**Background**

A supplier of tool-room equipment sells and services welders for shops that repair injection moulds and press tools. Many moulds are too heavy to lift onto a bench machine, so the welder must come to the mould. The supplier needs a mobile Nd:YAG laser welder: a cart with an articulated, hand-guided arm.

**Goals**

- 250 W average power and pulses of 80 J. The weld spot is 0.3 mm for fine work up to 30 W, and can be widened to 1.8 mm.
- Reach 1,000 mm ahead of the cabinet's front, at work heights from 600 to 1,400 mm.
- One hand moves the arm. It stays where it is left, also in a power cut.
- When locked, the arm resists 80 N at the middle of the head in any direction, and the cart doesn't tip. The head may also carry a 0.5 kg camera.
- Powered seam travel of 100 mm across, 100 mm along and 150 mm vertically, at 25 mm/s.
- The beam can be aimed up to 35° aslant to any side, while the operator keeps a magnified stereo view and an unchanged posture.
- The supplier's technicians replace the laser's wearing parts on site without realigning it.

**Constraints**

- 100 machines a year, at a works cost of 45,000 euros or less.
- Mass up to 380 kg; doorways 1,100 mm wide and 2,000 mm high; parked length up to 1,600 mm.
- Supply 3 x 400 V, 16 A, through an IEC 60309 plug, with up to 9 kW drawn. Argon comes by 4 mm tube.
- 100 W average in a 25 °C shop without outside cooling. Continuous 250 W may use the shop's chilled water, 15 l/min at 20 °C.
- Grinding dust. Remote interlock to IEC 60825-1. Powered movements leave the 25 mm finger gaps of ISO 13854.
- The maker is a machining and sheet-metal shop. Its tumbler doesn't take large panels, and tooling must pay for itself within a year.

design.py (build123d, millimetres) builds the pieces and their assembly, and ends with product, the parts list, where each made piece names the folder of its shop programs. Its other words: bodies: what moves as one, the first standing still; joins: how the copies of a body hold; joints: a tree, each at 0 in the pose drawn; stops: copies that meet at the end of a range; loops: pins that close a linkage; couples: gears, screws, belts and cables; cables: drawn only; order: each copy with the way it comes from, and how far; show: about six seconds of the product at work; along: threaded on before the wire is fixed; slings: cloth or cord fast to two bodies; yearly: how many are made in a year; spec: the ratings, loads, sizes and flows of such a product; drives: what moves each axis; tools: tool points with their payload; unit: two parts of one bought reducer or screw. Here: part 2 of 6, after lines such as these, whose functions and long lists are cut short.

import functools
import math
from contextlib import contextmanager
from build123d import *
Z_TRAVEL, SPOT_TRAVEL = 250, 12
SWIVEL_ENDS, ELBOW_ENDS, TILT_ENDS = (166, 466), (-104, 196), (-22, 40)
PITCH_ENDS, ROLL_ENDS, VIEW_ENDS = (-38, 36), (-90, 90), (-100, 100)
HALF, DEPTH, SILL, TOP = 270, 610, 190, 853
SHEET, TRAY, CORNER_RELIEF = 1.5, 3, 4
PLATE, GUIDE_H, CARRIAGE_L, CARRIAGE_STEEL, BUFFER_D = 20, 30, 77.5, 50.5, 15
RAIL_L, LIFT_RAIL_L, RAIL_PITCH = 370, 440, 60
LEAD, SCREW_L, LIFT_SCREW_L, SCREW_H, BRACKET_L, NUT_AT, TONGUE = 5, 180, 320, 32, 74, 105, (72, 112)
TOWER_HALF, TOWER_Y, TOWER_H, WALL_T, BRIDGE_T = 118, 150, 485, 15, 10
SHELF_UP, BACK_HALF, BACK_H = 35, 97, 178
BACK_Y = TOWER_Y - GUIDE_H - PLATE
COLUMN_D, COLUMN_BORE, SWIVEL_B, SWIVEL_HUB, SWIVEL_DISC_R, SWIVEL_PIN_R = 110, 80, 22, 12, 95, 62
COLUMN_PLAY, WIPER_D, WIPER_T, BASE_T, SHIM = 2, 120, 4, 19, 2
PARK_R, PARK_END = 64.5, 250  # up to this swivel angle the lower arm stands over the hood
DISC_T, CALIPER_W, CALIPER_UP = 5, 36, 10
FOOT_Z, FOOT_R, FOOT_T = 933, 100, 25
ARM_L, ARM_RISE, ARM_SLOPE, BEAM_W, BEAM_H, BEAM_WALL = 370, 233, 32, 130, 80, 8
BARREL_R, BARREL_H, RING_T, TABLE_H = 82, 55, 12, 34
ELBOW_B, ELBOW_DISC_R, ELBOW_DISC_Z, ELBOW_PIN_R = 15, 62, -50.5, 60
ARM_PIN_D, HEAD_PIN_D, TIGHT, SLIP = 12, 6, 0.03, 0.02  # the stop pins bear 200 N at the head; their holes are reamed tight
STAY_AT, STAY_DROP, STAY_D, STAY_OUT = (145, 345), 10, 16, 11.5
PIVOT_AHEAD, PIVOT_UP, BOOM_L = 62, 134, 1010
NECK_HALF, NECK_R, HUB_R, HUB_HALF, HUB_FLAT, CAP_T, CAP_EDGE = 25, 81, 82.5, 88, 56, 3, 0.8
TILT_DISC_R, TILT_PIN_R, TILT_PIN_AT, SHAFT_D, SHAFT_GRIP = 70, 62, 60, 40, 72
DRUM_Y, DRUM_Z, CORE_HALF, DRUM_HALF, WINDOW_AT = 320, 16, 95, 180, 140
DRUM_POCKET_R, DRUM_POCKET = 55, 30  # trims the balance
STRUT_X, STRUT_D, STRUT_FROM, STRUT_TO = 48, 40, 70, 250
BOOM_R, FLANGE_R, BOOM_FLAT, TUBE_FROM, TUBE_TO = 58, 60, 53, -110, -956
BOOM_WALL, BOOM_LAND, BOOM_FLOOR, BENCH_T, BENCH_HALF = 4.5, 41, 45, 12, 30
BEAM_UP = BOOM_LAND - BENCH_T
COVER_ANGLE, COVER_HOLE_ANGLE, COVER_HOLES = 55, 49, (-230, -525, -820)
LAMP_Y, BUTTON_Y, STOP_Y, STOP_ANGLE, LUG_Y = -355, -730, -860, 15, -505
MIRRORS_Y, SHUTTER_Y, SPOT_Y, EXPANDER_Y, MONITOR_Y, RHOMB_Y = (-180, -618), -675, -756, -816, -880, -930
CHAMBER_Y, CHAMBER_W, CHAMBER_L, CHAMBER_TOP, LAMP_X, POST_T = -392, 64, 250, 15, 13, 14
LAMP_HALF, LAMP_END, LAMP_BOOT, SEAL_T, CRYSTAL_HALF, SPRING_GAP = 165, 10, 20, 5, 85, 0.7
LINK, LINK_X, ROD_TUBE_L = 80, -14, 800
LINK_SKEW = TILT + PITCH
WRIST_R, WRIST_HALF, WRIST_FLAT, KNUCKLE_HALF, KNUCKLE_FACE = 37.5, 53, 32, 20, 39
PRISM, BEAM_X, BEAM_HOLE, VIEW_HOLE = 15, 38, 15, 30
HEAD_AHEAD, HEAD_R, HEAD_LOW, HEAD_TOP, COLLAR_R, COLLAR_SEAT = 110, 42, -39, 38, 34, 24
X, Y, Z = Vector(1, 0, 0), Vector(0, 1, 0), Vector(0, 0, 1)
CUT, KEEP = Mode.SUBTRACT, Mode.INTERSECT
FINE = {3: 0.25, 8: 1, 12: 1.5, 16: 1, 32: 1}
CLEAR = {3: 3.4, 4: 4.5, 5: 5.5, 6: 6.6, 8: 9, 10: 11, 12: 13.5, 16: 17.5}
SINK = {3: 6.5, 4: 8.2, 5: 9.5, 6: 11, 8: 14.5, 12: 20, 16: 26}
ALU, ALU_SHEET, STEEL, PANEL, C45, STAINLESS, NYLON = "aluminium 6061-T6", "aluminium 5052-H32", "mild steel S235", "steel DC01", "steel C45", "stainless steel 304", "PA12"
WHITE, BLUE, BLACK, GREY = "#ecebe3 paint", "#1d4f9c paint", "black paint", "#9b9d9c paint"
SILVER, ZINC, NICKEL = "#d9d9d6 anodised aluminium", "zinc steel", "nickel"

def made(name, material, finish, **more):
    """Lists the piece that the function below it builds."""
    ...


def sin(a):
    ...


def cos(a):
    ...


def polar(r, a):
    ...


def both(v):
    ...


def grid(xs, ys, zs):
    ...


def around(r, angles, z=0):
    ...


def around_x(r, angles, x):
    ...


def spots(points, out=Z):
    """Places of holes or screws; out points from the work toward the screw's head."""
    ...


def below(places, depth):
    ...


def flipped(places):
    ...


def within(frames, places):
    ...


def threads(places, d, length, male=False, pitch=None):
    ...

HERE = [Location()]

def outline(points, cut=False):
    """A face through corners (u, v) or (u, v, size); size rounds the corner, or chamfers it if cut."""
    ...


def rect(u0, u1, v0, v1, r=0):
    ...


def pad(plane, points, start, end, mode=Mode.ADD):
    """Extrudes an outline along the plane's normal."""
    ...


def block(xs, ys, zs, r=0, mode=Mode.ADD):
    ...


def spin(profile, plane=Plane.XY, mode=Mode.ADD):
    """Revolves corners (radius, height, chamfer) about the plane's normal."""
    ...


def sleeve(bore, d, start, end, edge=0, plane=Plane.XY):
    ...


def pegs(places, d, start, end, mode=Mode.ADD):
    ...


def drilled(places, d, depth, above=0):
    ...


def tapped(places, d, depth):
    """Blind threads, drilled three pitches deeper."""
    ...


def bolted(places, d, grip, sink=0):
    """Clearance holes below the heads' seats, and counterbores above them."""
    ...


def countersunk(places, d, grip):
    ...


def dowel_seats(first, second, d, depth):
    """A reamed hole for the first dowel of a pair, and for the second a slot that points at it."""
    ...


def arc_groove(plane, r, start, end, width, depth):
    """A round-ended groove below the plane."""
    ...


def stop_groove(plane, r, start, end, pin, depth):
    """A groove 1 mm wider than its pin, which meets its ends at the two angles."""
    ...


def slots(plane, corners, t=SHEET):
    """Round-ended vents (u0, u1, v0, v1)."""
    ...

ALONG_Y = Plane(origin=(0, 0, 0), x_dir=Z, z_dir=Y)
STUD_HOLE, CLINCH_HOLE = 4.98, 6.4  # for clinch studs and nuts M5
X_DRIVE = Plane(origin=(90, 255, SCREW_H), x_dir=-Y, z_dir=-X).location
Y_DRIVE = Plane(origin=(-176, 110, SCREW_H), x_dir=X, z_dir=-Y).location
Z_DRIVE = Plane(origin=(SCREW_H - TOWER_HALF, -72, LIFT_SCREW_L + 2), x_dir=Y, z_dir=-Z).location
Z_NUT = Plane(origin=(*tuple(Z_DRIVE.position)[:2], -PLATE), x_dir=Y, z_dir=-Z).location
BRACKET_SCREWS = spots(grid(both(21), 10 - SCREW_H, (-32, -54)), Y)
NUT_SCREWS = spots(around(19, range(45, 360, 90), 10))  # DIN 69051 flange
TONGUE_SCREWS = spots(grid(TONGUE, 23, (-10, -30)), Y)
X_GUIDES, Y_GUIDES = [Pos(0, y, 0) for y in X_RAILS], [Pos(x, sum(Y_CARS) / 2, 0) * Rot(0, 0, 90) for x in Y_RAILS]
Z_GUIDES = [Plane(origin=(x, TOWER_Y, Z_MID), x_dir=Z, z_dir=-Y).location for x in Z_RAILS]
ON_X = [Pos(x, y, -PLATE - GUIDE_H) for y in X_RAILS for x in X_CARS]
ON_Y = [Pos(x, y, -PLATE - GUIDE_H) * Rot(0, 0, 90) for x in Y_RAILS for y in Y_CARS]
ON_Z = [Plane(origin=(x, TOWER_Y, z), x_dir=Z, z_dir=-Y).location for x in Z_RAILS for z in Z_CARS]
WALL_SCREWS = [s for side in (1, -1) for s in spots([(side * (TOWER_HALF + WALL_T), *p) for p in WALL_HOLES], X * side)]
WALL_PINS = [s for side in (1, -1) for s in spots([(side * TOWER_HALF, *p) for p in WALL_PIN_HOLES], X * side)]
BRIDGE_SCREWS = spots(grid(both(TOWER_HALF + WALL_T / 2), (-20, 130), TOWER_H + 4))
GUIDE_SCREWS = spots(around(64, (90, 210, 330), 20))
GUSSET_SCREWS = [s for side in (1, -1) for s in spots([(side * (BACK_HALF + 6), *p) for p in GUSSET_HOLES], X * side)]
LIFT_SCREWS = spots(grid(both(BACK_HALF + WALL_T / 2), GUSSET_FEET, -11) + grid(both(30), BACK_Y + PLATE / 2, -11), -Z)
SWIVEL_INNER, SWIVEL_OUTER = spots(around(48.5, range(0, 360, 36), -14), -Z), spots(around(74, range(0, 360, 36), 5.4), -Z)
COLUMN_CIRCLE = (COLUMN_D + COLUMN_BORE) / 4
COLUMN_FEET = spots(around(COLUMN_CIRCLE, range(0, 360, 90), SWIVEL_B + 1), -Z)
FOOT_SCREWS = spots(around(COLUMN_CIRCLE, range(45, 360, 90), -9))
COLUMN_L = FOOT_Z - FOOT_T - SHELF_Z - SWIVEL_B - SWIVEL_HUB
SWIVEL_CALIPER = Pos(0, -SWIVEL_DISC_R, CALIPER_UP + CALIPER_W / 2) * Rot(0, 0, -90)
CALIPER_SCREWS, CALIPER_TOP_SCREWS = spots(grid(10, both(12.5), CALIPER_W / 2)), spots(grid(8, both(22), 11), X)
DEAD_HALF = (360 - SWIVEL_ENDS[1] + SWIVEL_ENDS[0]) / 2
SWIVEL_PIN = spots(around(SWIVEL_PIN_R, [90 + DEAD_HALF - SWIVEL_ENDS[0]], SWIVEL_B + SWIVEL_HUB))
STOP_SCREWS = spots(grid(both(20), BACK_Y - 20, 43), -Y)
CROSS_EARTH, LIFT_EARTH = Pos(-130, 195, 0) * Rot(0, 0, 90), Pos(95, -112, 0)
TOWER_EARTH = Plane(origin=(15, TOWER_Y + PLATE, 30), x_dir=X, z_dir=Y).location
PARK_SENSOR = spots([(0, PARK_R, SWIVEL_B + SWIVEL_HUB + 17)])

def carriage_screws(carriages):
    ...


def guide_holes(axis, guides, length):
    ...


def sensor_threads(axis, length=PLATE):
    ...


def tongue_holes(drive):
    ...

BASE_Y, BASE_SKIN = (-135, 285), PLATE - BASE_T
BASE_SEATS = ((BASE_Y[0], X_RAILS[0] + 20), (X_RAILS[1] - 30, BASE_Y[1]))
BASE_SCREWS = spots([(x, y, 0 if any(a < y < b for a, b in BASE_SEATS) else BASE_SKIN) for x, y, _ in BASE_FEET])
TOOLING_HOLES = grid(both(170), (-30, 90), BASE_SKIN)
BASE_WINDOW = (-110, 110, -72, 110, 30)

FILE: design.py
@made("Base plate", STEEL, ZINC, threads=sensor_threads("x", BASE_T))
def make_base_plate():  # the seats of rails and drive are milled in one set-up, flat to 0.03; peeled shims keep the welded frame's twist out of it
    with BuildPart() as plate:
        block(both(HALF - 6), BASE_Y, (-BASE_T, BASE_SKIN))
        pad(Plane.XY, rect(*BASE_WINDOW), *both(PLATE), CUT)
        block((-222, -108), (245, 310), both(PLATE), 10, CUT)
        for seat in BASE_SEATS:
            block(both(HALF), seat, (0, PLATE), mode=CUT)
        drilled(spots(TOOLING_HOLES), CLEAR[6], PLATE)
        guide_holes("x", X_GUIDES, RAIL_L)
        drilled(below(within(X_DRIVE, BRACKET_SCREWS), 10), 5, PLATE)
        countersunk(BASE_SCREWS, 5, PLATE)
    return plate.part


@made("Cross slide", ALU, "aluminium", threads=sensor_threads("y"))
def make_cross_slide():
    with BuildPart() as plate:
        block((-207, 125), (-155, 224), (-PLATE, 0))
        block(both(50), (-105, 105), (-PLATE, 0), 30, CUT)
        guide_holes("y", Y_GUIDES, RAIL_L)
        drilled(below(within(Y_DRIVE, BRACKET_SCREWS), 10), 5, PLATE)
        bolted(carriage_screws(ON_X), 5, 11, 9)
        tongue_holes(X_DRIVE)
        drilled([CROSS_EARTH], 5, PLATE)
    return plate.part


@made("Top slide", ALU, "aluminium")
def make_top_slide():
    with BuildPart() as plate:
        block(both(TOWER_HALF), (-105, TOWER_Y + PLATE), (-PLATE, 0))
        drilled(HERE, 100, PLATE)
        bolted(carriage_screws(ON_Y), 5, 11, 9)
        tongue_holes(Y_DRIVE)
        tapped(below(WALL_SCREWS, WALL_T), 8, 18)
        drilled(WALL_PINS, 6 - TIGHT, 10.5)
    return plate.part


@made("Nut block", ALU, "aluminium")
def make_nut_block():  # two pairs of screws keep it square to the ball screw when the motor stalls
    with BuildPart() as nut_block:
        pad(Plane.XY, [(-22, -22, 3), (22, -22, 3), (22, 18, 2.5), (TONGUE[-1] + 10, 18), (TONGUE[-1] + 10, 30), (-22, 30, 3)], -40, 0)
        pegs([Pos(22, 13, 0)], 10, -40, 0, CUT)  # corner relief
        spin([(0, -40), (14.025, -40), (14.025, -0.5), (14.525, 0), (0, 0)], mode=CUT)
        tapped(below(NUT_SCREWS, 10), 5, 12)
        bolted(TONGUE_SCREWS, 6, 5, 7)
    return nut_block.part


@made("Tower plate", ALU, "aluminium", threads=sensor_threads("z"))
def make_tower_plate():
    with BuildPart() as plate:
        block(both(TOWER_HALF), (TOWER_Y, TOWER_Y + PLATE), (0, TOWER_H))
        guide_holes("z", Z_GUIDES, LIFT_RAIL_L)
        drilled([TOWER_EARTH], 5, PLATE)
        tapped(below(WALL_SCREWS, WALL_T), 8, 18)
        drilled(WALL_PINS, 6 - TIGHT, 10.5)
    return plate.part


@made("Tower wall", ALU, "aluminium")
def make_tower_wall():
    inner, outer = -TOWER_HALF, -TOWER_HALF - WALL_T
    with BuildPart() as wall:
        front = [(-90, TOWER_H), (-90, TOWER_H - 40, 10), (-105, TOWER_H - 55), (-105, -PLATE)]  # 15 clear of the frame when the buffer is met
        pad(Plane.YZ, [(TOWER_Y + PLATE, -PLATE), (TOWER_Y + PLATE, TOWER_H), *front], outer, inner)
        for pair in (WALL_PINS[4:6], WALL_PINS[6:]):
            dowel_seats(*flipped(pair), 6, WALL_T)
        pad(Plane.YZ, rect(-4, 54, -40, 18, 9), outer, inner, CUT)  # passes the nut block
        pad(Plane.YZ, rect(-20, 115, 70, 420, 30), outer, inner, CUT)
        bolted(WALL_SCREWS, 8, WALL_T)
        drilled(below(within(Z_DRIVE, BRACKET_SCREWS), 10), 5, WALL_T)
        tapped(below(BRIDGE_SCREWS, 4), 5, 14)
    return wall.part


@made("Bridge", ALU, "aluminium")
def make_bridge():
    half = TOWER_HALF + WALL_T
    with BuildPart() as bridge:
        edge = [(28, -72, 12), (56, -40, 12), (half, -40), (half, TOWER_Y + PLATE)]
        pad(Plane.XY, edge + [(-p[0], *p[1:]) for p in edge[::-1]], TOWER_H, TOWER_H + BRIDGE_T)
        pegs(HERE, COLUMN_D + 2 * COLUMN_PLAY + 1, TOWER_H, TOWER_H + BRIDGE_T, CUT)
        drilled(below(GUIDE_SCREWS, 20 - TOWER_H - BRIDGE_T), 4, BRIDGE_T)
        bolted(BRIDGE_SCREWS, 5, 4, 6)
    return bridge.part


COLLAR_H, CUFF_R = 37, 80  # stays 25 below the arm's foot, as ISO 13854 asks for fingers


@made("Column collar", "acetal (POM)", "black plastic")
def make_column_collar():  # holds gaiter and felt wiper; the swivel bearing alone guides the column
    bore = COLUMN_D / 2 + COLUMN_PLAY
    with BuildPart() as collar:
        spin([(bore, WIPER_T), (WIPER_D / 2, WIPER_T), (WIPER_D / 2, 0), (70, 0, 1), (70, 20), (CUFF_R, 20, 1), (CUFF_R, COLLAR_H, 1), (bore, COLLAR_H, 1)])
        bolted(GUIDE_SCREWS, 4, 20, 40)
    return collar.part


@made("Lift plate", ALU, "aluminium")
def make_lift_plate():
    with BuildPart() as plate:
        block(both(BACK_HALF), (BACK_Y, BACK_Y + PLATE), (0, BACK_H))
        bolted(carriage_screws(ON_Z), 5, 11, 9)
        tapped(below(GUSSET_SCREWS, 6) + below(LIFT_SCREWS[4:], 11), 8, 17)
        drilled(below(STOP_SCREWS, 20), 6, PLATE)
    return plate.part


@made("Lift shelf", ALU, "aluminium")
def make_lift_shelf():
    with BuildPart() as shelf:
        block(both(TOWER_HALF - 3), (-122, BACK_Y + PLATE), (-PLATE, 0))
        drilled(HERE, 76, PLATE)
        spin(rect(57.5, 84, -2, 0), mode=CUT)  # frees the bearing's turning ring
        bolted(SWIVEL_INNER, 5, 14, 6)
        bolted(LIFT_SCREWS, 8, 11, 9)
        drilled([Z_NUT], 28.05, PLATE)
        tapped(below(within(Z_NUT, NUT_SCREWS), 10), 5, 12)
        drilled(below(within(SWIVEL_CALIPER, CALIPER_SCREWS), CALIPER_W + CALIPER_UP), 6, PLATE)
        drilled([LIFT_EARTH], 5, PLATE)
    return shelf.part


def gusset():
    rear = BACK_Y + PLATE
    pad(Plane.YZ, [(-36, 0), (rear, 0), (rear, BACK_H), (BACK_Y - 5, BACK_H, 5), (-36, 30, 5)], BACK_HALF, BACK_HALF + WALL_T)
    bolted(GUSSET_SCREWS, 8, 6, 9)
    tapped(below(LIFT_SCREWS, 11), 8, 17)


@made("Right gusset", ALU, "aluminium")
def make_right_gusset():
    with BuildPart() as plate:
        gusset()
    return plate.part


@made("Left gusset", ALU, "aluminium")
def make_left_gusset():
    with BuildPart() as plate:
        gusset()
        mirror(about=Plane.YZ, mode=Mode.REPLACE)
    return plate.part


@made("Swivel stop", ALU, "aluminium", threads=threads(PARK_SENSOR, 8, 16, pitch=FINE[8]))
def make_swivel_stop():
    pin, low, top = ARM_PIN_D / 2, SWIVEL_B + SWIVEL_HUB + 1, SWIVEL_B + SWIVEL_HUB + 17
    flank = lambda r: (r * sin(DEAD_HALF) - pin * cos(DEAD_HALF), r * cos(DEAD_HALF) + pin * sin(DEAD_HALF))
    edge = [flank(52), flank(80), (flank(80)[0], BACK_Y)]
    with BuildPart() as stop:
        pad(Plane.XY, edge + [(-x, y) for x, y in edge[::-1]], low, top)
        pegs(HERE, COLUMN_D + 4, low, top, CUT)
        drilled(PARK_SENSOR, 8, top - low)
        bolted(STOP_SCREWS, 6, 20, 30)
    return stop.part


@made("Caliper block", STEEL, ZINC)
def make_caliper_block():
    with BuildPart() as packing:
        block((-8, 26), both(28), (-CALIPER_W / 2 - CALIPER_UP, -CALIPER_W / 2), 4)
        bolted(CALIPER_SCREWS, 6, CALIPER_W + CALIPER_UP)
    return packing.part


@made("Swivel disc", C45, NICKEL)
def make_swivel_disc():
    low, top, mid = SWIVEL_B, SWIVEL_B + SWIVEL_HUB, CALIPER_UP + CALIPER_W / 2
    with BuildPart() as disc:
        rim = [(82, mid - DISC_T / 2), (SWIVEL_DISC_R, mid - DISC_T / 2, 0.5), (SWIVEL_DISC_R, mid + DISC_T / 2, 0.5), (82, mid + DISC_T / 2)]
        spin([(32, low + 1, 1), (67, low + 1), (67, low), (82, low, 0.5), *rim, (82, top, 0.5), (39.6, top), (39.6, top + 3, 1), (32, top + 3, 1)])
        drilled(below(SWIVEL_OUTER, SWIVEL_B - 5.4), 5, SWIVEL_HUB)
        countersunk(COLUMN_FEET, 8, SWIVEL_HUB)
        drilled(SWIVEL_PIN, ARM_PIN_D - TIGHT, SWIVEL_HUB)
        arc_groove(Plane.XY.offset(top), PARK_R, 90 - PARK_END, 94 - SWIVEL_ENDS[0], 11, 4)  # the park sensor sees no metal here
    return disc.part


@made("Column", ALU, SILVER)
def make_column():
    with BuildPart() as column:
        sleeve(COLUMN_BORE, COLUMN_D, 0, COLUMN_L)
        tapped(spots(around(COLUMN_CIRCLE, range(0, 360, 90)), -Z) + below(FOOT_SCREWS, -9 - COLUMN_L), 8, 22)
    return column.part


# ==== Lower arm ====
BEAM = Rot(-ARM_SLOPE, 0, 0)
BARREL = Pos(0, -ARM_L, ARM_RISE)
BEAM_CUT = 48  # the beam is sawn off upright so far from the barrel's axis, and then coped
STAY_PINS = [s for side in (1, -1) for s in spots(grid(side * BEAM_W / 2, [-s for s in STAY_AT], -STAY_DROP), X * side)]
SCOOP_T, SCOOP_HALF, SCOOP_FROM, SCOOP_TO, HOSE_HOLE = 30, 48, 232, 417, Pos(18, -368, 0)
SCOOP_SCREWS = spots(grid(both(20), -250, -BEAM_H / 2 - 24) + grid(both(38), -305, -BEAM_H / 2 - 24), -Z)
ELBOW_OUTER, ELBOW_INNER = spots(around(52.5, range(0, 360, 45), -5.4)), spots(around(32.5, range(0, 360, 45), -30), -Z)
ELBOW_CALIPER = Pos(0, -ELBOW_DISC_R, ELBOW_DISC_Z) * Rot(0, 0, -90) * Rot(180, 0, 0)
TOP_RING_SCREWS = spots(around(75.5, range(45, 360, 90), RING_T))
LOW_RING_SCREWS = spots(around(74, (10, 170, 225, 315), -BARREL_H - RING_T), -Z)
ELBOW_PIN = spots(around(ELBOW_PIN_R, [0], RING_T + 1), -Z)
WAY_D, LINER_D, LINER_FLARE, MOUTH_R = 38, 44, 32, 41  # the bundle's way through the elbow
LINER_CONE = [(LINER_D / 2 + 0.15, -38), (LINER_D / 2 + 4.5, ELBOW_DISC_Z - DISC_T / 2)]
FLOOR_NOTCH, NOTCH_R, BEAD_R = Pos(0, -300, -BEAM_H / 2), 25, 4  # and out of the beam
ARM_EARTH = Plane(origin=(-37, -270, -BEAM_H / 2), x_dir=-Y, z_dir=-Z).location
NECK_SCREWS = spots([(10, -46, 22), (-14, 45, 22), (14, 45, 22)], -Z)


@made("Arm foot", ALU, BLUE)
def make_arm_foot():
    seam = [(FOOT_R, 5 - FOOT_T), (FOOT_R - 1, 5 - FOOT_T), (FOOT_R - 1, 6.5 - FOOT_T), (FOOT_R, 6.5 - FOOT_T)]
    with BuildPart() as foot:
        spin([(30, -FOOT_T - 3, 1), (39.6, -FOOT_T - 3, 1), (39.6, -FOOT_T), (FOOT_R, -FOOT_T, 1), *seam, (FOOT_R, 0, 1), (30, 0, 2)])
        bolted(FOOT_SCREWS, 8, FOOT_T - 9, 9)
    return foot.part


BEAM_OUTSIDE = rect(*both(BEAM_W / 2), *both(BEAM_H / 2), 5)
BEAM_INSIDE = rect(*both(BEAM_W / 2 - BEAM_WALL), *both(BEAM_H / 2 - BEAM_WALL), 28)


def sawn_beam():
    with BuildPart() as beam:
        pad(Plane.XZ, BEAM_OUTSIDE, -80, 520)
        pad(Plane.XZ, BEAM_INSIDE, -80, 520, CUT)
        pad(Plane(BEAM.inverse()), rect(*both(BEAM_W), BEAM_CUT - ARM_L, FOOT_R), 0, ARM_RISE + BEAM_H, KEEP)
    return beam.part


@made("Arm beam", ALU, BLUE)
def make_arm_beam():
    level = Plane(BEAM.inverse())
    with BuildPart() as beam:
        add(sawn_beam())
        pad(level, rect(*both(BEAM_W), -ARM_L, 0), ARM_RISE, ARM_RISE + BEAM_H, CUT)
        drilled([level.location * BARREL], 2 * BARREL_R, 120)
        drilled(within(level.location, FOOT_SCREWS), 14.5, 0, 100)  # reach the column's screws
        drilled(STAY_PINS, 6, 14)
        drilled(below(SCOOP_SCREWS, 24), 4, 14)
        pad(Plane(FLOOR_NOTCH), rect(*both(NOTCH_R), -80, NOTCH_R, NOTCH_R), 0, BEAM_WALL, CUT)
        drilled([ARM_EARTH], 5, 14)
    return beam.part


@made("Elbow barrel", ALU, BLUE)
def make_elbow_barrel(stock=0):  # the bearing's seat keeps stock until the welded arm stands on its foot in the mill
    roof, seat = ELBOW_DISC_Z + CALIPER_W / 2, 60.05 - stock
    with BuildPart() as barrel:
        spin([(66, -BARREL_H, 0.5), (BARREL_R, -BARREL_H, 0.5), (BARREL_R, 0, 0.5), (seat, 0, 0.5), (seat, stock - ELBOW_B), (46, stock - ELBOW_B), (46, roof), (66, roof)])
        block(both(29), (-90, -50), (-BARREL_H, roof), mode=CUT)
        drilled(below(ELBOW_OUTER, ELBOW_B - 5.4), 5, -roof - ELBOW_B, 1)
        tapped(below(within(ELBOW_CALIPER, CALIPER_SCREWS), CALIPER_W), 6, 11)
        tapped(below(TOP_RING_SCREWS + LOW_RING_SCREWS, RING_T), 4, 10)
    return barrel.part


@made("Elbow top ring", ALU, SILVER)
def make_elbow_top_ring():
    with BuildPart() as ring:
        sleeve(90, 2 * BARREL_R, 0, RING_T, 1)
        stop_groove(Plane.XY.offset(RING_T), ELBOW_PIN_R, *ELBOW_ENDS, ARM_PIN_D, 6)
        countersunk(TOP_RING_SCREWS, 4, RING_T)
    return ring.part


@made("Elbow bottom ring", ALU, SILVER)
def make_elbow_bottom_ring():
    with BuildPart() as ring:
        sleeve(2 * MOUTH_R + 2, 2 * BARREL_R - 1, -BARREL_H - RING_T, -BARREL_H, 1)
        block(both(30), (-100, -47), (-BARREL_H - RING_T, -BARREL_H), 5, CUT)
        countersunk(LOW_RING_SCREWS, 4, RING_T)
    return ring.part


@made("Elbow liner", "acetal (POM)", "black plastic")
def make_elbow_liner():  # pressed 0.1 tight into the turntable; its bell mouth keeps the bundle off all metal, and is 33 from the cable cover
    r, seat, low = WAY_D / 2, LINER_D / 2, -BARREL_H - RING_T - 0.5
    sweep = math.degrees(math.acos(1 - (MOUTH_R - r) / LINER_FLARE))
    throat = low + LINER_FLARE * sin(sweep)
    bell = [(r + LINER_FLARE * (1 - cos(a)), throat - LINER_FLARE * sin(a)) for a in (sweep, sweep / 2, 0)]
    cone = [(x - 0.1, z) for x, z in LINER_CONE]
    with BuildPart() as liner:
        with BuildSketch(Plane.XZ) as wall:
            with BuildLine():
                ThreePointArc(*bell)
                Polyline(bell[2], (r, TABLE_H), (seat - 0.5, TABLE_H), (cone[0][0], TABLE_H - 2), *cone, (MOUTH_R, cone[1][1]), bell[0])
            make_face()
            fillet(wall.vertices().group_by(Axis.Y)[-1].sort_by(Axis.X)[0], 2)
        revolve(axis=Axis.Z)
    return liner.part


@made("Cable cover", NYLON, "#c9cac6 paint")
def make_cable_cover():  # its floor ends at full thickness, clear of the liner's lip
    under = -BEAM_H / 2
    with BuildPart() as cover:
        for wall, mode in ((0, Mode.ADD), (2.5, CUT)):
            half = SCOOP_HALF - wall
            pad(Plane.XY, [(-half, -SCOOP_FROM - wall, 36 - wall), (-half, -SCOOP_TO), (half, -SCOOP_TO), (half, -SCOOP_FROM - wall, 36 - wall)], under - SCOOP_T + wall, under, mode)
        pegs(SCOOP_SCREWS, 13, -24, 5)
        bolted(SCOOP_SCREWS, 4, 24, 6)
        drilled([HOSE_HOLE * Pos(0, 0, under)], 7, SCOOP_T)
        pad(Plane(BEAM.inverse() * BARREL), rect(*both(100), *both(200)), -BARREL_H - RING_T - 0.5, 50, CUT)
    return cover.part


# Two stays prop the boom in transport, with the elbow at 180: each socket goes from the ball on the lower arm to the ball under the boom
STAY_HALF, SOCKET_L, STAY_SLIDE_L = (STAY_AT[1] - STAY_AT[0]) / 2, 25, 60
STAY_NECK, STAY_MOUTH = SOCKET_L - STAY_HALF, STAY_HALF - 34
STAY_CLAMP = STAY_MOUTH - 10


@made("Stay", STAINLESS, "stainless steel", threads=threads(spots(grid(0, 0, STAY_NECK - 10), -Z), 6, 8, True))
def make_stay():
    r, tip = STAY_D / 2, STAY_NECK - 10
    with BuildPart() as stay:
        spin([(0, tip), (3, tip, 0.7), (3, STAY_NECK - 2), (2.2, STAY_NECK - 2), (2.2, STAY_NECK), (r, STAY_NECK, 2), (r, STAY_MOUTH, 1.5), (0, STAY_MOUTH)])
        drilled([Pos(0, 0, STAY_MOUTH)], 6.1, 48)
        drilled(spots([(r, 0, STAY_CLAMP)], X), 5, r)
    return stay.part


@made("Stay slide", STAINLESS, "stainless steel", threads=threads(HERE, 6, 12, True))
def make_stay_slide():
    with BuildPart() as rod:
        sleeve(0, 6, -STAY_SLIDE_L, 0, 0.5)
    return rod.part


@made("Elbow disc", C45, NICKEL)
def make_elbow_disc():
    low, top = ELBOW_DISC_Z - DISC_T / 2, ELBOW_DISC_Z + DISC_T / 2
    with BuildPart() as disc:
        spin([*LINER_CONE, (ELBOW_DISC_R, low, 0.5), (ELBOW_DISC_R, top, 0.5), (39, top), (39, -ELBOW_B, 0.5), (27.48, -ELBOW_B), (27.48, 4 - ELBOW_B, 0.5), (LINER_CONE[0][0], 4 - ELBOW_B, 1)])
        bolted(ELBOW_INNER, 5, 15, 25)
    return disc.part


@made("Turntable", ALU, SILVER)
def make_turntable():
    with BuildPart() as table:
        spin([(LINER_D / 2, -6, 1), (27.48, -6, 0.5), (27.48, 0), (37.5, 0, 1), (37.5, RING_T + 1), (73, RING_T + 1, 0.5), (73, 23, 1), (69, 23), (61, TABLE_H), (LINER_D / 2, TABLE_H, 1)])
        tapped(below(ELBOW_INNER, 30), 5, 12)
        bolted(NECK_SCREWS, 8, 12, 9)
        drilled(ELBOW_PIN, ARM_PIN_D - TIGHT, 10.5)
    return table.part


# ==== Boom pivot ====
PIVOT = Pos(0, -PIVOT_AHEAD, PIVOT_UP)
CUP_SEAT = 67.96  # ISO 355 bearings 32008 in a P7 seat
SPANNER_HOLE, SPANNER_DEPTH, SPANNER_SPAN = 5.2, 5, 40  # a face spanner DIN 3116 holds the shaft against its lock nut
SECTOR_SCREWS = spots(around_x(48, (30, 70, 110, 150), -NECK_HALF), -X)
TILT_CALIPER = Plane(origin=(DISC_T / 2 - NECK_HALF, 0, TILT_DISC_R), x_dir=Z, z_dir=-X).location
TILT_PIN = spots(around_x(TILT_PIN_R, [TILT_PIN_AT], NECK_HALF + 1), -X)
NECK_WAY, YOKE_EARTH = 30, Plane(origin=(NECK_HALF - 8, 48, -10), x_dir=-Z, z_dir=X).location
ROOT_WAY_X, ROOT_WAY_R = 39, 18
ROD_PIN = Rot(LINK_SKEW, 0, 0) * Pos(LINK_X, 0, -LINK)
ROOT_SCREWS = spots(grid(both(40), -HUB_FLAT - 24, both(28)), -Y)
STRUT_SEATS, STRUT_BOLTS = spots(grid(both(STRUT_X), STRUT_FROM, 0), Y), spots(grid(both(STRUT_X), STRUT_TO + 95, 0), Y)
HUB_CAP_SCREWS, DRUM_CAP_SCREWS, WRIST_CAP_SCREWS = (spots(around(r, (60, 180, 300), CAP_T)) for r in (41, 49, 17))
HUB_CONE_SCREW = spots(around_x(71, [70], -68), -X)
DRUM = Pos(0, DRUM_Y, DRUM_Z)
WINDOW = Plane(origin=(0, *polar(60, WINDOW_AT)), x_dir=X, z_dir=(0, *polar(1, WINDOW_AT)))
TRIM_SEAT, TRIM_T = 78, 10
TRIM_SCREWS = spots(grid(both(30), 0, -TRIM_SEAT - TRIM_T), -Z)


def on_sides(half):
    """Places on the right and on the left end of a barrel."""
    return [Plane(origin=(side * half, 0, 0), x_dir=Y, z_dir=X * side).location for side in (1, -1)]


def sector(inner, outer, start, end, x0, x1, corner=0, mode=Mode.ADD):
    mid = (start + end) / 2
    with BuildSketch(Plane.YZ.offset(x0)) as sketch:
        with BuildLine():
            for r in (inner, outer):
                ThreePointArc(polar(r, start), polar(r, mid), polar(r, end))
            for a in (start, end):
                Line(polar(inner, a), polar(outer, a))
        make_face()
        fillet(sketch.vertices(), corner)
    extrude(sketch.sketch, amount=x1 - x0, dir=X, mode=mode)


@made("Neck", ALU, SILVER)
def make_neck():
    foot, sole = PIVOT_AHEAD + 54, TABLE_H - PIVOT_UP
    with BuildPart() as neck:
        sleeve(0, 2 * NECK_R, *both(NECK_HALF), plane=Plane.YZ)
        pad(Plane.YZ, [(0, 0), polar(NECK_R, 240), (8, sole), (foot, sole), (foot, sole + 22, 6), (84, -55, 40), (NECK_R, 0)], *both(NECK_HALF))
        seat = [(30, 6), (CUP_SEAT / 2, 6), (CUP_SEAT / 2, NECK_HALF - 0.5), (CUP_SEAT / 2 + 0.5, NECK_HALF), (0, NECK_HALF)]
        spin(seat + [(r, -x) for r, x in seat[::-1]], Plane.YZ, CUT)
        sector(39, 95, 12, 186, -NECK_HALF, DISC_T - NECK_HALF, 6, CUT)  # seat of the brake sector
        sector(55.5, 95, 33, 165, -NECK_HALF, -3.5, 8, CUT)  # the caliper's way
        pad(Plane.YZ, [(18, -65, 8), (-80, -35), (-80, -110), (18, -110)], -NECK_HALF, LINK_X + 6, CUT)  # the levelling rod's way
        for r, start, end, width, depth in ((55.5, 190, 290, 33, NECK_WAY), (59, 190, 220, 38, NECK_WAY), (59, 165, 190, 38, 26)):  # cable way, its edges tumbled round
            arc_groove(Plane.YZ.offset(NECK_HALF), r, start, end, width, depth)
        pad(Plane.YZ, [(0, -42), (56, -39, 20), (78, -68, 20), (78, sole + 5, 8), (46, sole + 5, 8), (30, -74, 10), (0, -72)], NECK_HALF - NECK_WAY, NECK_HALF, CUT)
        spin([(0, 0), (WAY_D / 2 + 1, 0), (WAY_D / 2, 1), (WAY_D / 2, NECK_WAY), (0, NECK_WAY)], Plane((2, PIVOT_AHEAD, sole)), CUT)
        pad(Plane(YOKE_EARTH), rect(-8, 45, -8, 8, 8), 0, 8, CUT)
        tapped([YOKE_EARTH], 5, 10)
        stop_groove(Plane.YZ.offset(NECK_HALF), TILT_PIN_R, *(TILT_PIN_AT + a for a in TILT_ENDS), ARM_PIN_D, 10)
        tapped(below(SECTOR_SCREWS, DISC_T), 5, 13)
        tapped(within(PIVOT.inverse(), below(NECK_SCREWS, 12)), 8, 15)
        tapped(within(ROD_PIN, spots([(6, 0, 0)], -X)), 8, 15)
    return neck.part


@made("Brake sector", STAINLESS, "stainless steel")
def make_brake_sector():
    with BuildPart() as plate:
        sector(40, TILT_DISC_R, 16, 182, -NECK_HALF, DISC_T - NECK_HALF, 6)
        countersunk(SECTOR_SCREWS, 5, DISC_T)
    return plate.part


def hub_half():
    inner, bore = NECK_HALF + 1, SHAFT_D / 2
    spin([(bore, NECK_HALF, 0.5), (25, NECK_HALF), (25, inner), (HUB_R, inner, 1), (HUB_R, 69), (50, HUB_HALF), (34, HUB_HALF, 0.5), (34, SHAFT_GRIP), (bore, SHAFT_GRIP, 0.5)], Plane.YZ)
    block((0, HUB_HALF), (-90, -HUB_FLAT), both(90), mode=CUT)
    side = [(ROOT_WAY_X + ROOT_WAY_R, z, 9) for z in both(ROOT_WAY_R)]
    pad(Plane.XZ, [(10, -46), (33, -46, 9), (33, -ROOT_WAY_R, 7), *side, (10, ROOT_WAY_R)], 28, HUB_FLAT, CUT)  # cable way
    tapped(below(ROOT_SCREWS, 24), 8, 18)
    drilled(STRUT_SEATS, STRUT_D + 0.1, 0, 20)
    tapped(STRUT_SEATS, 16, 28)
    tapped(within(on_sides(HUB_HALF), below(HUB_CAP_SCREWS, CAP_T)), 3, 7)


@made("Right hub", ALU, WHITE)
def make_right_hub():
    with BuildPart() as hub:
        hub_half()
        drilled(TILT_PIN, ARM_PIN_D - TIGHT, 15)
    return hub.part


@made("Left hub", ALU, WHITE)
def make_left_hub():
    with BuildPart() as hub:
        hub_half()
        mirror(about=Plane.YZ, mode=Mode.REPLACE)
        block((-43, -10), both(31), (TILT_DISC_R - 12, 90), 5, CUT)
        tapped(below(within(TILT_CALIPER, CALIPER_TOP_SCREWS), 20), 5, 12)
        tapped(HUB_CONE_SCREW, 5, 11)
        drilled(HUB_CONE_SCREW, SINK[5], 0, 15)
    return hub.part


@made("Pivot shaft", C45, NICKEL, threads=threads(spots([(SHAFT_GRIP + 12, 0, 0)], X), SHAFT_D, 14, True, 1.5))
def make_pivot_shaft():
    r, end = SHAFT_D / 2, SHAFT_GRIP + 12
    with BuildPart() as shaft:
        relief = [(r - 0.01, end - 18), (r - 1.2, end - 18), (r - 1.2, end - 14), (r, end - 14)]
        spin([(12.5, -SHAFT_GRIP - 8, 0.5), (27, -SHAFT_GRIP - 8, 1), (27, -SHAFT_GRIP), (r - 0.01, -SHAFT_GRIP), *relief, (r, end, 1.2), (12.5, end, 0.5)], Plane.YZ)
        drilled(spots(grid(-SHAFT_GRIP - 8, both(SPANNER_SPAN / 2), 0), -X), SPANNER_HOLE, SPANNER_DEPTH)
    return shaft.part


def blue_cap(r, screws):
    spin([(0, 0), (r, 0), (r, CAP_T, CAP_EDGE), (0, CAP_T)])
    countersunk(screws, 3, CAP_T)


@made("Hub cap", ALU, BLUE)
def make_hub_cap():
    with BuildPart() as cap:
        blue_cap(46.5, HUB_CAP_SCREWS)
    return cap.part


# ==== Counterweight ====
@made("Weight strut", C45, WHITE)
def make_weight_strut():
    length = STRUT_TO - STRUT_FROM
    with BuildPart() as strut:
        sleeve(0, STRUT_D, 0, length, 1)
        tapped([Pos(0, 0, length)] + flipped(HERE), 16, 29)
    return strut.part


@made("Drum core", STEEL, WHITE)
def make_drum_core():
    with BuildPart() as core:
        end = [(HUB_R, CORE_HALF, 0.6), (DRUM_POCKET_R - 0.05, CORE_HALF), (DRUM_POCKET_R - 0.05, CORE_HALF + 3, 0.8), (0, CORE_HALF + 3)]
        spin(end + [(p[0], -p[1], *p[2:]) for p in end[::-1]], Plane.YZ)
        tapped(on_sides(CORE_HALF + 3), 12, 24)
        drilled(within(DRUM.inverse(), below(STRUT_BOLTS, 95)), STRUT_D + 0.1, 30)
        bolted(within(DRUM.inverse(), STRUT_BOLTS), 16, 95, 70)
        pad(WINDOW, rect(*both(62), *both(19), 4), 0, 30, CUT)
        drilled(spots([(0, -HUB_R, -DRUM_Z)], -Y), 17.5, 105)  # the display's cable
        drilled([WINDOW.location], 17.5, 95)
        block(both(46), both(50), (-HUB_R, -TRIM_SEAT), mode=CUT)
        tapped(below(TRIM_SCREWS, TRIM_T), 6, 12)
    return core.part


@made("Trim weight", STEEL, WHITE)
def make_trim_weight():  # slides under the drum to set the balance
    with BuildPart() as weight:
        block(both(45), (-85, 45), (-TRIM_SEAT - TRIM_T, -TRIM_SEAT), 6)
        slots(Plane.XY.offset(-TRIM_SEAT - TRIM_T), [(s.position.X - 3.75, s.position.X + 3.75, -30, 30) for s in TRIM_SCREWS], TRIM_T)
    return weight.part


DRUM_BOLT_SEAT = DRUM_HALF - CORE_HALF - 20


@made("Drum end", ALU, WHITE)
def make_drum_end():
    length = DRUM_HALF - CORE_HALF
    with BuildPart() as end:
        hollow = [(10, length), (10, DRUM_BOLT_SEAT), (6.75, DRUM_BOLT_SEAT), (6.75, DRUM_POCKET), (DRUM_POCKET_R, DRUM_POCKET)]
        spin([(DRUM_POCKET_R, 0, 0.8), (HUB_R, 0, 0.6), (HUB_R, length - 16), (58, length), *hollow])
        tapped(below(DRUM_CAP_SCREWS, CAP_T - length), 3, 7)
    return end.part


@made("Drum cap", ALU, BLUE)
def make_drum_cap():
    with BuildPart() as cap:
        blue_cap(55, DRUM_CAP_SCREWS)
    return cap.part


# ==== Boom ====
ROOT_SLOT, FLANGE_FACE = -NECK_R - 2, WRIST_FLAT - BOOM_L
LAND_X, LAND_MID = 19, (BOOM_LAND + BOOM_FLAT) / 2
TENON_L, TENON_HALF, TENON_SEAT = 36, 27, BOOM_LAND + 1
TUBE_REAR_SCREWS = [s for side in (1, -1) for s in spots(grid(both(17.5), (TUBE_FROM - 10, TUBE_FROM - 27), side * BOOM_FLAT), Z * side)]
TUBE_FRONT_SCREWS = spots(grid(both(LAND_X), TUBE_TO - 15, both(LAND_MID)), -Y)
COVER_SCREWS = [Rot(0, a, 0) * s for a in both(COVER_HOLE_ANGLE) for s in spots(grid(BOOM_R + SHEET, COVER_HOLES, 0), X)]
COVERS = [Location(), Rot(0, 180, 0)]
COVER_ROOT_SCREW = spots([(BOOM_R + SHEET, -160, 0)], X)
BOOM_STOP = [Rot(0, -STOP_ANGLE, 0) * spots([(BOOM_R + SHEET, STOP_Y, 0)], X)[0]]
POST_FEET = spots(grid(both(14), 0, -BEAM_UP), -Z)
POSTS = [Pos(0, MIRRORS_Y[0], 0) * Rot(0, 0, 180), Pos(0, MIRRORS_Y[1], 0), Pos(0, EXPANDER_Y, 0)]
CHAMBER = Pos(0, CHAMBER_Y, 0)
CHAMBER_FEET, CHAMBER_PINS = (spots(grid(0, both(y), -BEAM_UP), -Z) for y in (55, 100))
SPOT_FEET = spots(grid(0, (28, -SPOT_TRAVEL), -BEAM_UP), -Z)
APERTURE, APERTURE_FEET = Pos(0, MIRRORS_Y[1] + POST_T, 0), spots(grid(both(9), 0, -BEAM_UP), -Z)
POST_SCREWS = below(within(POSTS[:2], POST_FEET) + within(APERTURE, APERTURE_FEET), 1 - BENCH_T)
LENS_RAIL_SCREWS = below(within([Pos(0, y, 0) for y in (SHUTTER_Y, EXPANDER_Y, MONITOR_Y, RHOMB_Y)], POST_FEET) + within(Pos(0, SPOT_Y, 0), SPOT_FEET), -BENCH_T)
RAIL_FEET = within(CHAMBER, spots([(-LAND_X, 80, -BOOM_FLAT), (-LAND_X, -80, -BOOM_FLAT), (LAND_X, 0, -BOOM_FLAT)], -Z))
LENS_RAIL_FEET = spots(grid(both(LAND_X), (-700, -850), -BOOM_FLAT), -Z)
COVER_SWITCHES = [Pos(0, -604, 0), Pos(0, -750, 0) * Rot(0, 0, 180)]
SWITCH_FACE = 35.5
SWITCH_SCREWS = spots(grid(SWITCH_FACE - 9, both(11), 6 - BEAM_UP))
BOOM_EARTH = Pos(4, -197, -BEAM_UP)
COVER_SAG = 0.22  # under a washer
COVER_EARTH = Plane(origin=(BOOM_R - COVER_SAG, -545, 0), x_dir=Y, z_dir=-X).location
LUG_HALF, LUG_POST, LUG_Z = 35, 30, -67  # its balls lie as far apart as the stays
LUG_SCREWS = spots(grid(8, (LUG_Y - 18, LUG_Y - 42), -BOOM_FLAT - 6), -Z)
LUG_STUDS = within(Pos(0, LUG_Y, LUG_Z), on_sides(LUG_HALF))
CHEEK_SCREWS = spots(grid(both(35), WRIST_FLAT + 16, both(13.5)), Y)
FLANGE_PORTS = spots([(35, FLANGE_FACE, 33), (-35, FLANGE_FACE, -33)], -Y)

@made("Boom root", ALU, WHITE)
def make_boom_root():
    with BuildPart() as root:
        sleeve(0, 2 * FLANGE_R, TUBE_FROM, -HUB_FLAT, 0.5, ALONG_Y)
        block(both(NECK_HALF + 1), (ROOT_SLOT, 0), both(70), mode=CUT)
        pad(Plane.XZ, rect(*both(ROOT_WAY_X + ROOT_WAY_R), *both(ROOT_WAY_R), ROOT_WAY_R), 0, -TUBE_FROM, CUT)  # cable way
        pad(Plane.XZ, rect(20, 32, -34, 0, 5), 0, -ROOT_SLOT - 8, CUT)
        drilled(spots([(0, -97, -FLANGE_R)], -Z), 7, 45)
        bolted(ROOT_SCREWS, 8, 24, 40)
        for side in (1, -1):  # two tenons, 0.05 free between the tube's milled seats
            pad(Plane.XZ, rect(*both(TENON_HALF), side * BEAM_UP, side * (TENON_SEAT - 0.025), 3), -TUBE_FROM, TENON_L - TUBE_FROM)
        drilled(TUBE_REAR_SCREWS, 5, BOOM_FLAT - BEAM_UP)
    return root.part


@made("Boom flange", ALU, SILVER)
def make_boom_flange():
    with BuildPart() as plate:
        sleeve(0, 2 * FLANGE_R, FLANGE_FACE, TUBE_TO, 1, ALONG_Y)
        pad(Plane.XZ, rect(*both(KNUCKLE_HALF + 1), -26, 26, 4), -FLANGE_FACE - 7, -FLANGE_FACE, CUT)  # clears the knuckle
        pad(Plane.XZ, rect(-11, 6, -70, -16, 4), -FLANGE_FACE - 7, -FLANGE_FACE, CUT)  # and its lever
        pad(Plane.XZ, rect(-11, 6, -70, -34, 4), -FLANGE_FACE - 19, -FLANGE_FACE, CUT)
        pad(Plane.XZ, rect(-30, 30, -70, -BOOM_FLAT - 1.5), -TUBE_TO, -FLANGE_FACE, CUT)  # and the rod's eye
        drilled(spots([(BEAM_X, TUBE_TO, 0)], Y), BEAM_HOLE, 30)
        drilled(FLANGE_PORTS, 7, 30)
        bolted(TUBE_FRONT_SCREWS, 6, 15, 10)
        bolted(within(Pos(0, -BOOM_L, 0), CHEEK_SCREWS), 5, 16, 10)
    return plate.part


def boom_extrusion():
    """Closed, with a thick land at each corner for the screws."""
    span = TUBE_TO, TUBE_FROM
    with BuildPart() as hollow:
        sleeve(0, 2 * (BOOM_R - BOOM_WALL), *span, plane=ALONG_Y)
        block(both(BOOM_R), span, both(BOOM_LAND), mode=KEEP)
        pad(Plane.XZ, rect(*both(13), *both(BOOM_FLOOR), 2), -TUBE_FROM, -TUBE_TO)
    with BuildPart() as tube:
        sleeve(0, 2 * BOOM_R, *span, plane=ALONG_Y)
        block(both(FLANGE_R), span, both(BOOM_FLAT), mode=KEEP)
        add(hollow.part, mode=CUT)
    return tube.part


BRAKE_BUTTON = spots([(0, BUTTON_Y, BOOM_FLAT)])


@made("Boom tube", ALU, WHITE, threads=threads(BRAKE_BUTTON, 16, BOOM_FLAT - BOOM_FLOOR, pitch=FINE[16]))
def make_boom_tube():
    with BuildPart() as tube:
        add(boom_extrusion())
        # Windows for lamps, lenses and stop button; a whole wall lies opposite each. The first widens beyond each mirror, where a key swings on its screws
        key = MIRRORS_Y[1] - 34
        for side, window in ((1, (key, TUBE_FROM, -30, 30)), (1, (key - 20, key + 20, -39, 39)), (-1, (-835, -700, -30, 30)), (1, (STOP_Y - 15, STOP_Y + 15, 0, 30))):
            pad(Plane.YZ, rect(*window, 10), *sorted((side * 35, side * FLANGE_R)), CUT)
        # One cut takes 1 off both lands, more than the extrusion scatters, for the root's tenons
        pad(Plane.YZ, rect(TUBE_FROM - TENON_L - 11, 0, *both(TENON_SEAT), 10), -TENON_HALF - 1, FLANGE_R, CUT)
        tapped(below(TUBE_FRONT_SCREWS, 15), 6, 17)
        countersunk(TUBE_REAR_SCREWS, 5, BOOM_FLAT - BOOM_LAND)
        drilled(within(COVERS, COVER_SCREWS) + within(COVERS[1], COVER_ROOT_SCREW), 3, 9)
        bolted(RAIL_FEET + LENS_RAIL_FEET, 5, BOOM_FLAT - BOOM_LAND)
        drilled(within(CHAMBER, CHAMBER_FEET), 4.5, 0, BOOM_FLAT)  # a key reaches the chamber's screws
        drilled(below(LUG_SCREWS, 6), 5, BENCH_T)
        drilled(BRAKE_BUTTON, 16, BENCH_T)
        drilled(spots([(0, LAMP_Y + 80, BOOM_FLAT)]), 6.5, BENCH_T)
    return tube.part


@made("Optical rail", ALU, "aluminium")
def make_optical_rail():  # the resonator's bench stands on three pads under the pump chamber, and bears none of the boom's load
    with BuildPart() as rail:
        block(both(BENCH_HALF), (MIRRORS_Y[1] - 12, MIRRORS_Y[0] + 12), (1 - BOOM_LAND, -BEAM_UP), 3)
        pegs(below(RAIL_FEET, BOOM_FLAT - BOOM_LAND), 12, -1, 0)
        drilled(RAIL_FEET, 5, BOOM_FLAT)
        countersunk(POST_SCREWS, 4, BENCH_T)
        bolted(below(within(CHAMBER, CHAMBER_FEET), -6), 4, 6, 6)
        drilled(within(CHAMBER, CHAMBER_PINS), 4 - TIGHT, 0, BENCH_T)
        drilled(within(COVER_SWITCHES[0], SWITCH_SCREWS), 3, 20)
        drilled([BOOM_EARTH], 5, BENCH_T)
    return rail.part


@made("Lens rail", ALU, "aluminium")
def make_lens_rail():
    with BuildPart() as rail:
        block(both(BENCH_HALF), (RHOMB_Y - 15, SHUTTER_Y + 20), (-BOOM_LAND, -BEAM_UP))
        drilled(LENS_RAIL_FEET, 5, BOOM_FLAT)
        countersunk(LENS_RAIL_SCREWS, 4, BENCH_T)
        drilled(within(COVER_SWITCHES[1], SWITCH_SCREWS), 3, 20)
    return rail.part


def boom_cover():
    section = Rot(0, -COVER_ANGLE, 0) * outline(rect(BOOM_R, BOOM_R + SHEET, TUBE_TO + 0.5, TUBE_FROM - 0.5))
    revolve(section, Axis.Y, 2 * COVER_ANGLE)
    bolted(COVER_SCREWS, 3, 3)


@made("Right boom cover", ALU_SHEET, BLUE)
def make_right_boom_cover():
    with BuildPart() as cover:
        boom_cover()
        drilled(BOOM_STOP, 16.5, 5)
        drilled([COVER_EARTH], STUD_HOLE, 5)
    return cover.part


@made("Left boom cover", ALU_SHEET, BLUE)
def make_left_boom_cover():
    with BuildPart() as cover:
        boom_cover()
        bolted(COVER_ROOT_SCREW, 3, 3)
    return cover.part


@made("Stay lug", ALU, SILVER)
def make_stay_lug():
    with BuildPart() as lug:
        pad(Plane.YZ, [(LUG_Y + 10, -BOOM_FLAT), (LUG_Y - 52, -BOOM_FLAT), (LUG_Y - 52, -BOOM_FLAT - 6), (LUG_Y - 8, LUG_Z - 8, 6), (LUG_Y + 10, LUG_Z - 8, 6)], *both(LUG_HALF))
        block(both(21), (LUG_Y - 60, LUG_Y + 20), (-90, -BOOM_FLAT - 6), mode=CUT)
        block((-21, LINK_X + 7), (LUG_Y - 60, LUG_Y + 20), (-90, -BOOM_FLAT - 4), mode=CUT)  # passes the levelling rod
        bolted(LUG_SCREWS, 5, 6)
        drilled(LUG_STUDS, 6, 14)
    return lug.part


# Laser: the beam runs along the boom's axis; to change the lamps, the chamber lifts off two dowels and comes out at the right window
LID_SCREWS = spots(grid(both(28), (-88, -44, 0, 44, 88), CHAMBER_TOP + 5) + grid(both(22), both(CHAMBER_L / 2 - 4), CHAMBER_TOP + 5))
GLAND_ENDS = [Location(), Rot(0, 0, 180)]
GLAND_SCREWS = spots(grid(both(18), CHAMBER_L / 2 + SEAL_T, -20) + grid(both(28), CHAMBER_L / 2 + SEAL_T, 2), Y)
LAMP_HOLES, ROD_HOLES = spots(grid(both(LAMP_X), CHAMBER_L / 2, 0), Y), spots([(0, CHAMBER_L / 2, 0)], Y)
WATER_PORTS = [Plane(origin=(CHAMBER_W / 2, y, 0), x_dir=(0, *polar(1, a)), z_dir=X).location for y, a in ((104, 0), (-104, -15))]
BATH_HALF, BATH_FLOOR, REFLECTOR_HALF, BAFFLE_T, CHAMBER_PIN_DEPTH = 24, 12, 21.5, 3, 6
WATER_ELBOWS, ELBOW_UP, WATER_D = below(WATER_PORTS, -1.5), 8.5, 12
CELL = Plane(origin=(0, -POST_T / 2 - SPRING_GAP, 0), x_dir=X, z_dir=-Y).location
CELL_SCREWS = spots(around(17, (30, 150, 270), 7))


@made("Pump chamber", STAINLESS, "stainless steel", threads=threads(WATER_PORTS, 12, 8, pitch=FINE[12]))
def make_pump_chamber():  # the water reaches 53 beyond each end of the arc, over the electrodes
    with BuildPart() as chamber:
        block(both(CHAMBER_W / 2), both(CHAMBER_L / 2), (-BEAM_UP, CHAMBER_TOP))
        block(both(BATH_HALF), both(CHAMBER_L / 2 - 7), (-BATH_FLOOR, CHAMBER_TOP), 6.5, CUT)
        for holes, d in ((LAMP_HOLES, 8.2), (ROD_HOLES, 8.1)):
            drilled(within(GLAND_ENDS, holes), d, 10)
            drilled(within(GLAND_ENDS, holes), 10.5, 1.9)  # O-ring seats
        drilled(WATER_PORTS, 12, 10)
        dowel_seats(*CHAMBER_PINS, 4, CHAMBER_PIN_DEPTH)
        tapped(below(LID_SCREWS, 5) + below(within(GLAND_ENDS, GLAND_SCREWS), SEAL_T), 3, 7)
        tapped(CHAMBER_FEET, 4, 10)
    return chamber.part


@made("Chamber gasket", "silicone", "#c9553c rubber")
def make_chamber_gasket():
    with BuildPart() as gasket:
        block(both(CHAMBER_W / 2), both(CHAMBER_L / 2), (CHAMBER_TOP, CHAMBER_TOP + 1), 2)
        block(both(BATH_HALF), both(CHAMBER_L / 2 - 7), (CHAMBER_TOP, CHAMBER_TOP + 1), 6.5, CUT)
        bolted(LID_SCREWS, 3, 5)
    return gasket.part


@made("Baffle seal", "silicone", "#c9553c rubber")
def make_baffle_seal():  # straddles the reflector between its ribs; walls and lid squeeze it by a sixth, so all the water takes the flow tube
    with BuildPart() as seal:
        block(both(BATH_HALF + 0.5), both(BAFFLE_T / 2), (-BATH_FLOOR, CHAMBER_TOP + 1.8))
        block(both(REFLECTOR_HALF), both(BAFFLE_T / 2), both(BATH_FLOOR), mode=CUT)
    return seal.part


@made("Chamber lid", STAINLESS, "stainless steel")
def make_chamber_lid():
    with BuildPart() as lid:
        block(both(CHAMBER_W / 2 + 1), both(CHAMBER_L / 2), (CHAMBER_TOP + 1, CHAMBER_TOP + 5), 2)
        bolted(LID_SCREWS, 3, 5)
    return lid.part


@made("Seal plate", "acetal (POM)", "white plastic")
def make_seal_plate():  # insulates: for the 20 kV that ignite the lamps, each terminal has 30 of quartz to the chamber and 25 of air to any metal
    with BuildPart() as plate:
        pad(Plane.XZ, rect(*both(CHAMBER_W / 2 + 1), -26, 12, 3), -CHAMBER_L / 2 - SEAL_T, -CHAMBER_L / 2)
        drilled(LAMP_HOLES + ROD_HOLES, 8.4, 0, SEAL_T)
        bolted(GLAND_SCREWS, 3, SEAL_T)
    return plate.part


@made("Crystal holder", STAINLESS, "stainless steel")
def make_crystal_holder():  # carries the rod through the water and keeps its face dry
    end = CHAMBER_L / 2 + SEAL_T - CRYSTAL_HALF
    with BuildPart() as holder:
        sleeve(6.1, 8, -5, end)
        chamfer(holder.edges().filter_by(GeomType.CIRCLE).group_by(SortBy.RADIUS)[-1], 0.3)
    return holder.part


@made("Optic post", ALU, "black anodised aluminium", threads=threads(below(within(CELL, CELL_SCREWS), 7 + SPRING_GAP), 3, POST_T, pitch=FINE[3]))
def make_optic_post():
    with BuildPart() as post:
        pad(Plane.XZ, [(-22, -BEAM_UP), (22, -BEAM_UP), (22, 22, 10), (-22, 22, 10)], *both(POST_T / 2))
        drilled([CELL], 22, 20)
        drilled(within(CELL, CELL_SCREWS), 3, 30)
        tapped(POST_FEET, 4, 10)
    return post.part


@made("Mirror cell", ALU, "black anodised aluminium")
def make_mirror_cell():  # three fine screws rock it on steel wave washers, 10 mrad a turn
    with BuildPart() as cell:
        spin([(8, 0), (22, 0, 0.5), (22, 7, 0.5), (10.05, 7, 0.3), (10.05, 2), (8, 2)])
        bolted(CELL_SCREWS, 3, 7)
    return cell.part


SPOT_TOP, HOLDER_Y, HOLDER_H = 19 - BEAM_UP, -8, 23
HOLDER_SCREWS = spots(grid(both(10.5), HOLDER_Y, SPOT_TOP + HOLDER_H))
HOLDER_SEAT = spots([(0, HOLDER_Y, 0)], -Y)


# At 50 from the next lens this one doubles the beam to 12, and the spot is smallest: 0.2 through the mode aperture, 0.3 without it at low power, 1.3 at 250 W.
# Drawn back by 12 it makes the beam converge, from 13.5 wide, and the spot grows to 2.1
@made("Lens holder", ALU, "black anodised aluminium")
def make_lens_holder():
    with BuildPart() as holder:
        block(both(15), (HOLDER_Y - 4, HOLDER_Y + 4), (SPOT_TOP, SPOT_TOP + HOLDER_H))
        drilled(HOLDER_SEAT, 10.5, 4)
        drilled(HOLDER_SEAT, 12.8, 0, 4)
        bolted(HOLDER_SCREWS, 3, HOLDER_H)
    return holder.part


@made("Prism table", ALU, "black anodised aluminium")
def make_prism_table():
    with BuildPart() as table:
        block((-20, 40), (-8, 11), (-BEAM_UP, 1.5 - PRISM / 2), 3)
        block((-20, 40), (-8, PRISM / 2), (-PRISM / 2, 0), mode=CUT)  # leaves a ledge for the prism
        tapped(POST_FEET, 4, 10)
    return table.part


# ==== Levelling rod: its origin is the rear eye ====
ROD_TUBE_FROM, ROD_SLIDE_L = 28, 260
ROD_CLAMP = Pos(0, -ROD_TUBE_FROM - ROD_TUBE_L, 0)
# A bush drags on the slide with 100 N, more than the head's 70 N; the lever, run down to its shoulder, adds 160 N through disc springs.
# So the rod holds 20 N m, and slips at half of its buckling load if the boom is pushed on with the wrist at its stop
DRAG_L, SHOE_Y, SHOE_T, STACK_H = 10, -18, 3, 3.3
CLAMP_DROP = 3 + SHOE_T + STACK_H + 10


@made("Rod tube", STAINLESS, "stainless steel", threads=threads(HERE, 8, 18))
def make_rod_tube():
    with BuildPart() as tube:
        sleeve(7, 10, -ROD_TUBE_L, 0)
        drilled(HERE, 8, 18)
    return tube.part


@made("Rod slide", STAINLESS, "stainless steel", threads=threads(HERE, 6, 18, True))
def make_rod_slide():
    with BuildPart() as rod:
        sleeve(0, 6, -ROD_SLIDE_L, 0, 0.5)
    return rod.part


@made("Rod clamp", ALU, "black anodised aluminium")
def make_rod_clamp():
    with BuildPart() as clamp:
        pad(Plane.YZ, [(14, 7), (-27, 7), (-27, -CLAMP_DROP, 2), (-11, -CLAMP_DROP, 2), (14, -7)], *both(7))
        drilled(spots([(0, 14, 0)], Y), 10.1, 14 + DRAG_L)
        drilled(spots([(0, 14, 0)], Y), 6.1, 41)
        drilled([Pos(0, SHOE_Y, 7)], 8.2, 17.5)
        drilled(spots([(0, SHOE_Y, -CLAMP_DROP)], -Z), 5, 10)
    return clamp.part


# ==== Wrist ====
WRIST_BEARING, TRUNNION_D, RACE_D, RACE_SEAT, JOURNAL = 7, 30, 42, 41.98, 30.01  # ISO 15 bearings 61806 in an N7 seat and on a k6 shaft
SPINDLE_T = 8
SPINDLE = Plane(origin=(0, -KNUCKLE_FACE - SPINDLE_T, 0), x_dir=X, z_dir=-Y).location
SPINDLE_SCREWS = spots(grid(both(13), both(22), 0))
ROLL_PIN_R, ROLL_RACES = 27, (1, 22)
ROLL_PIN = spots(around(ROLL_PIN_R, [90]))
COLLAR_L = HEAD_AHEAD - COLLAR_SEAT - KNUCKLE_FACE - SPINDLE_T
PITCH_PIN_R, PITCH_PIN_AT = 29, 180 - sum(PITCH_ENDS) / 2
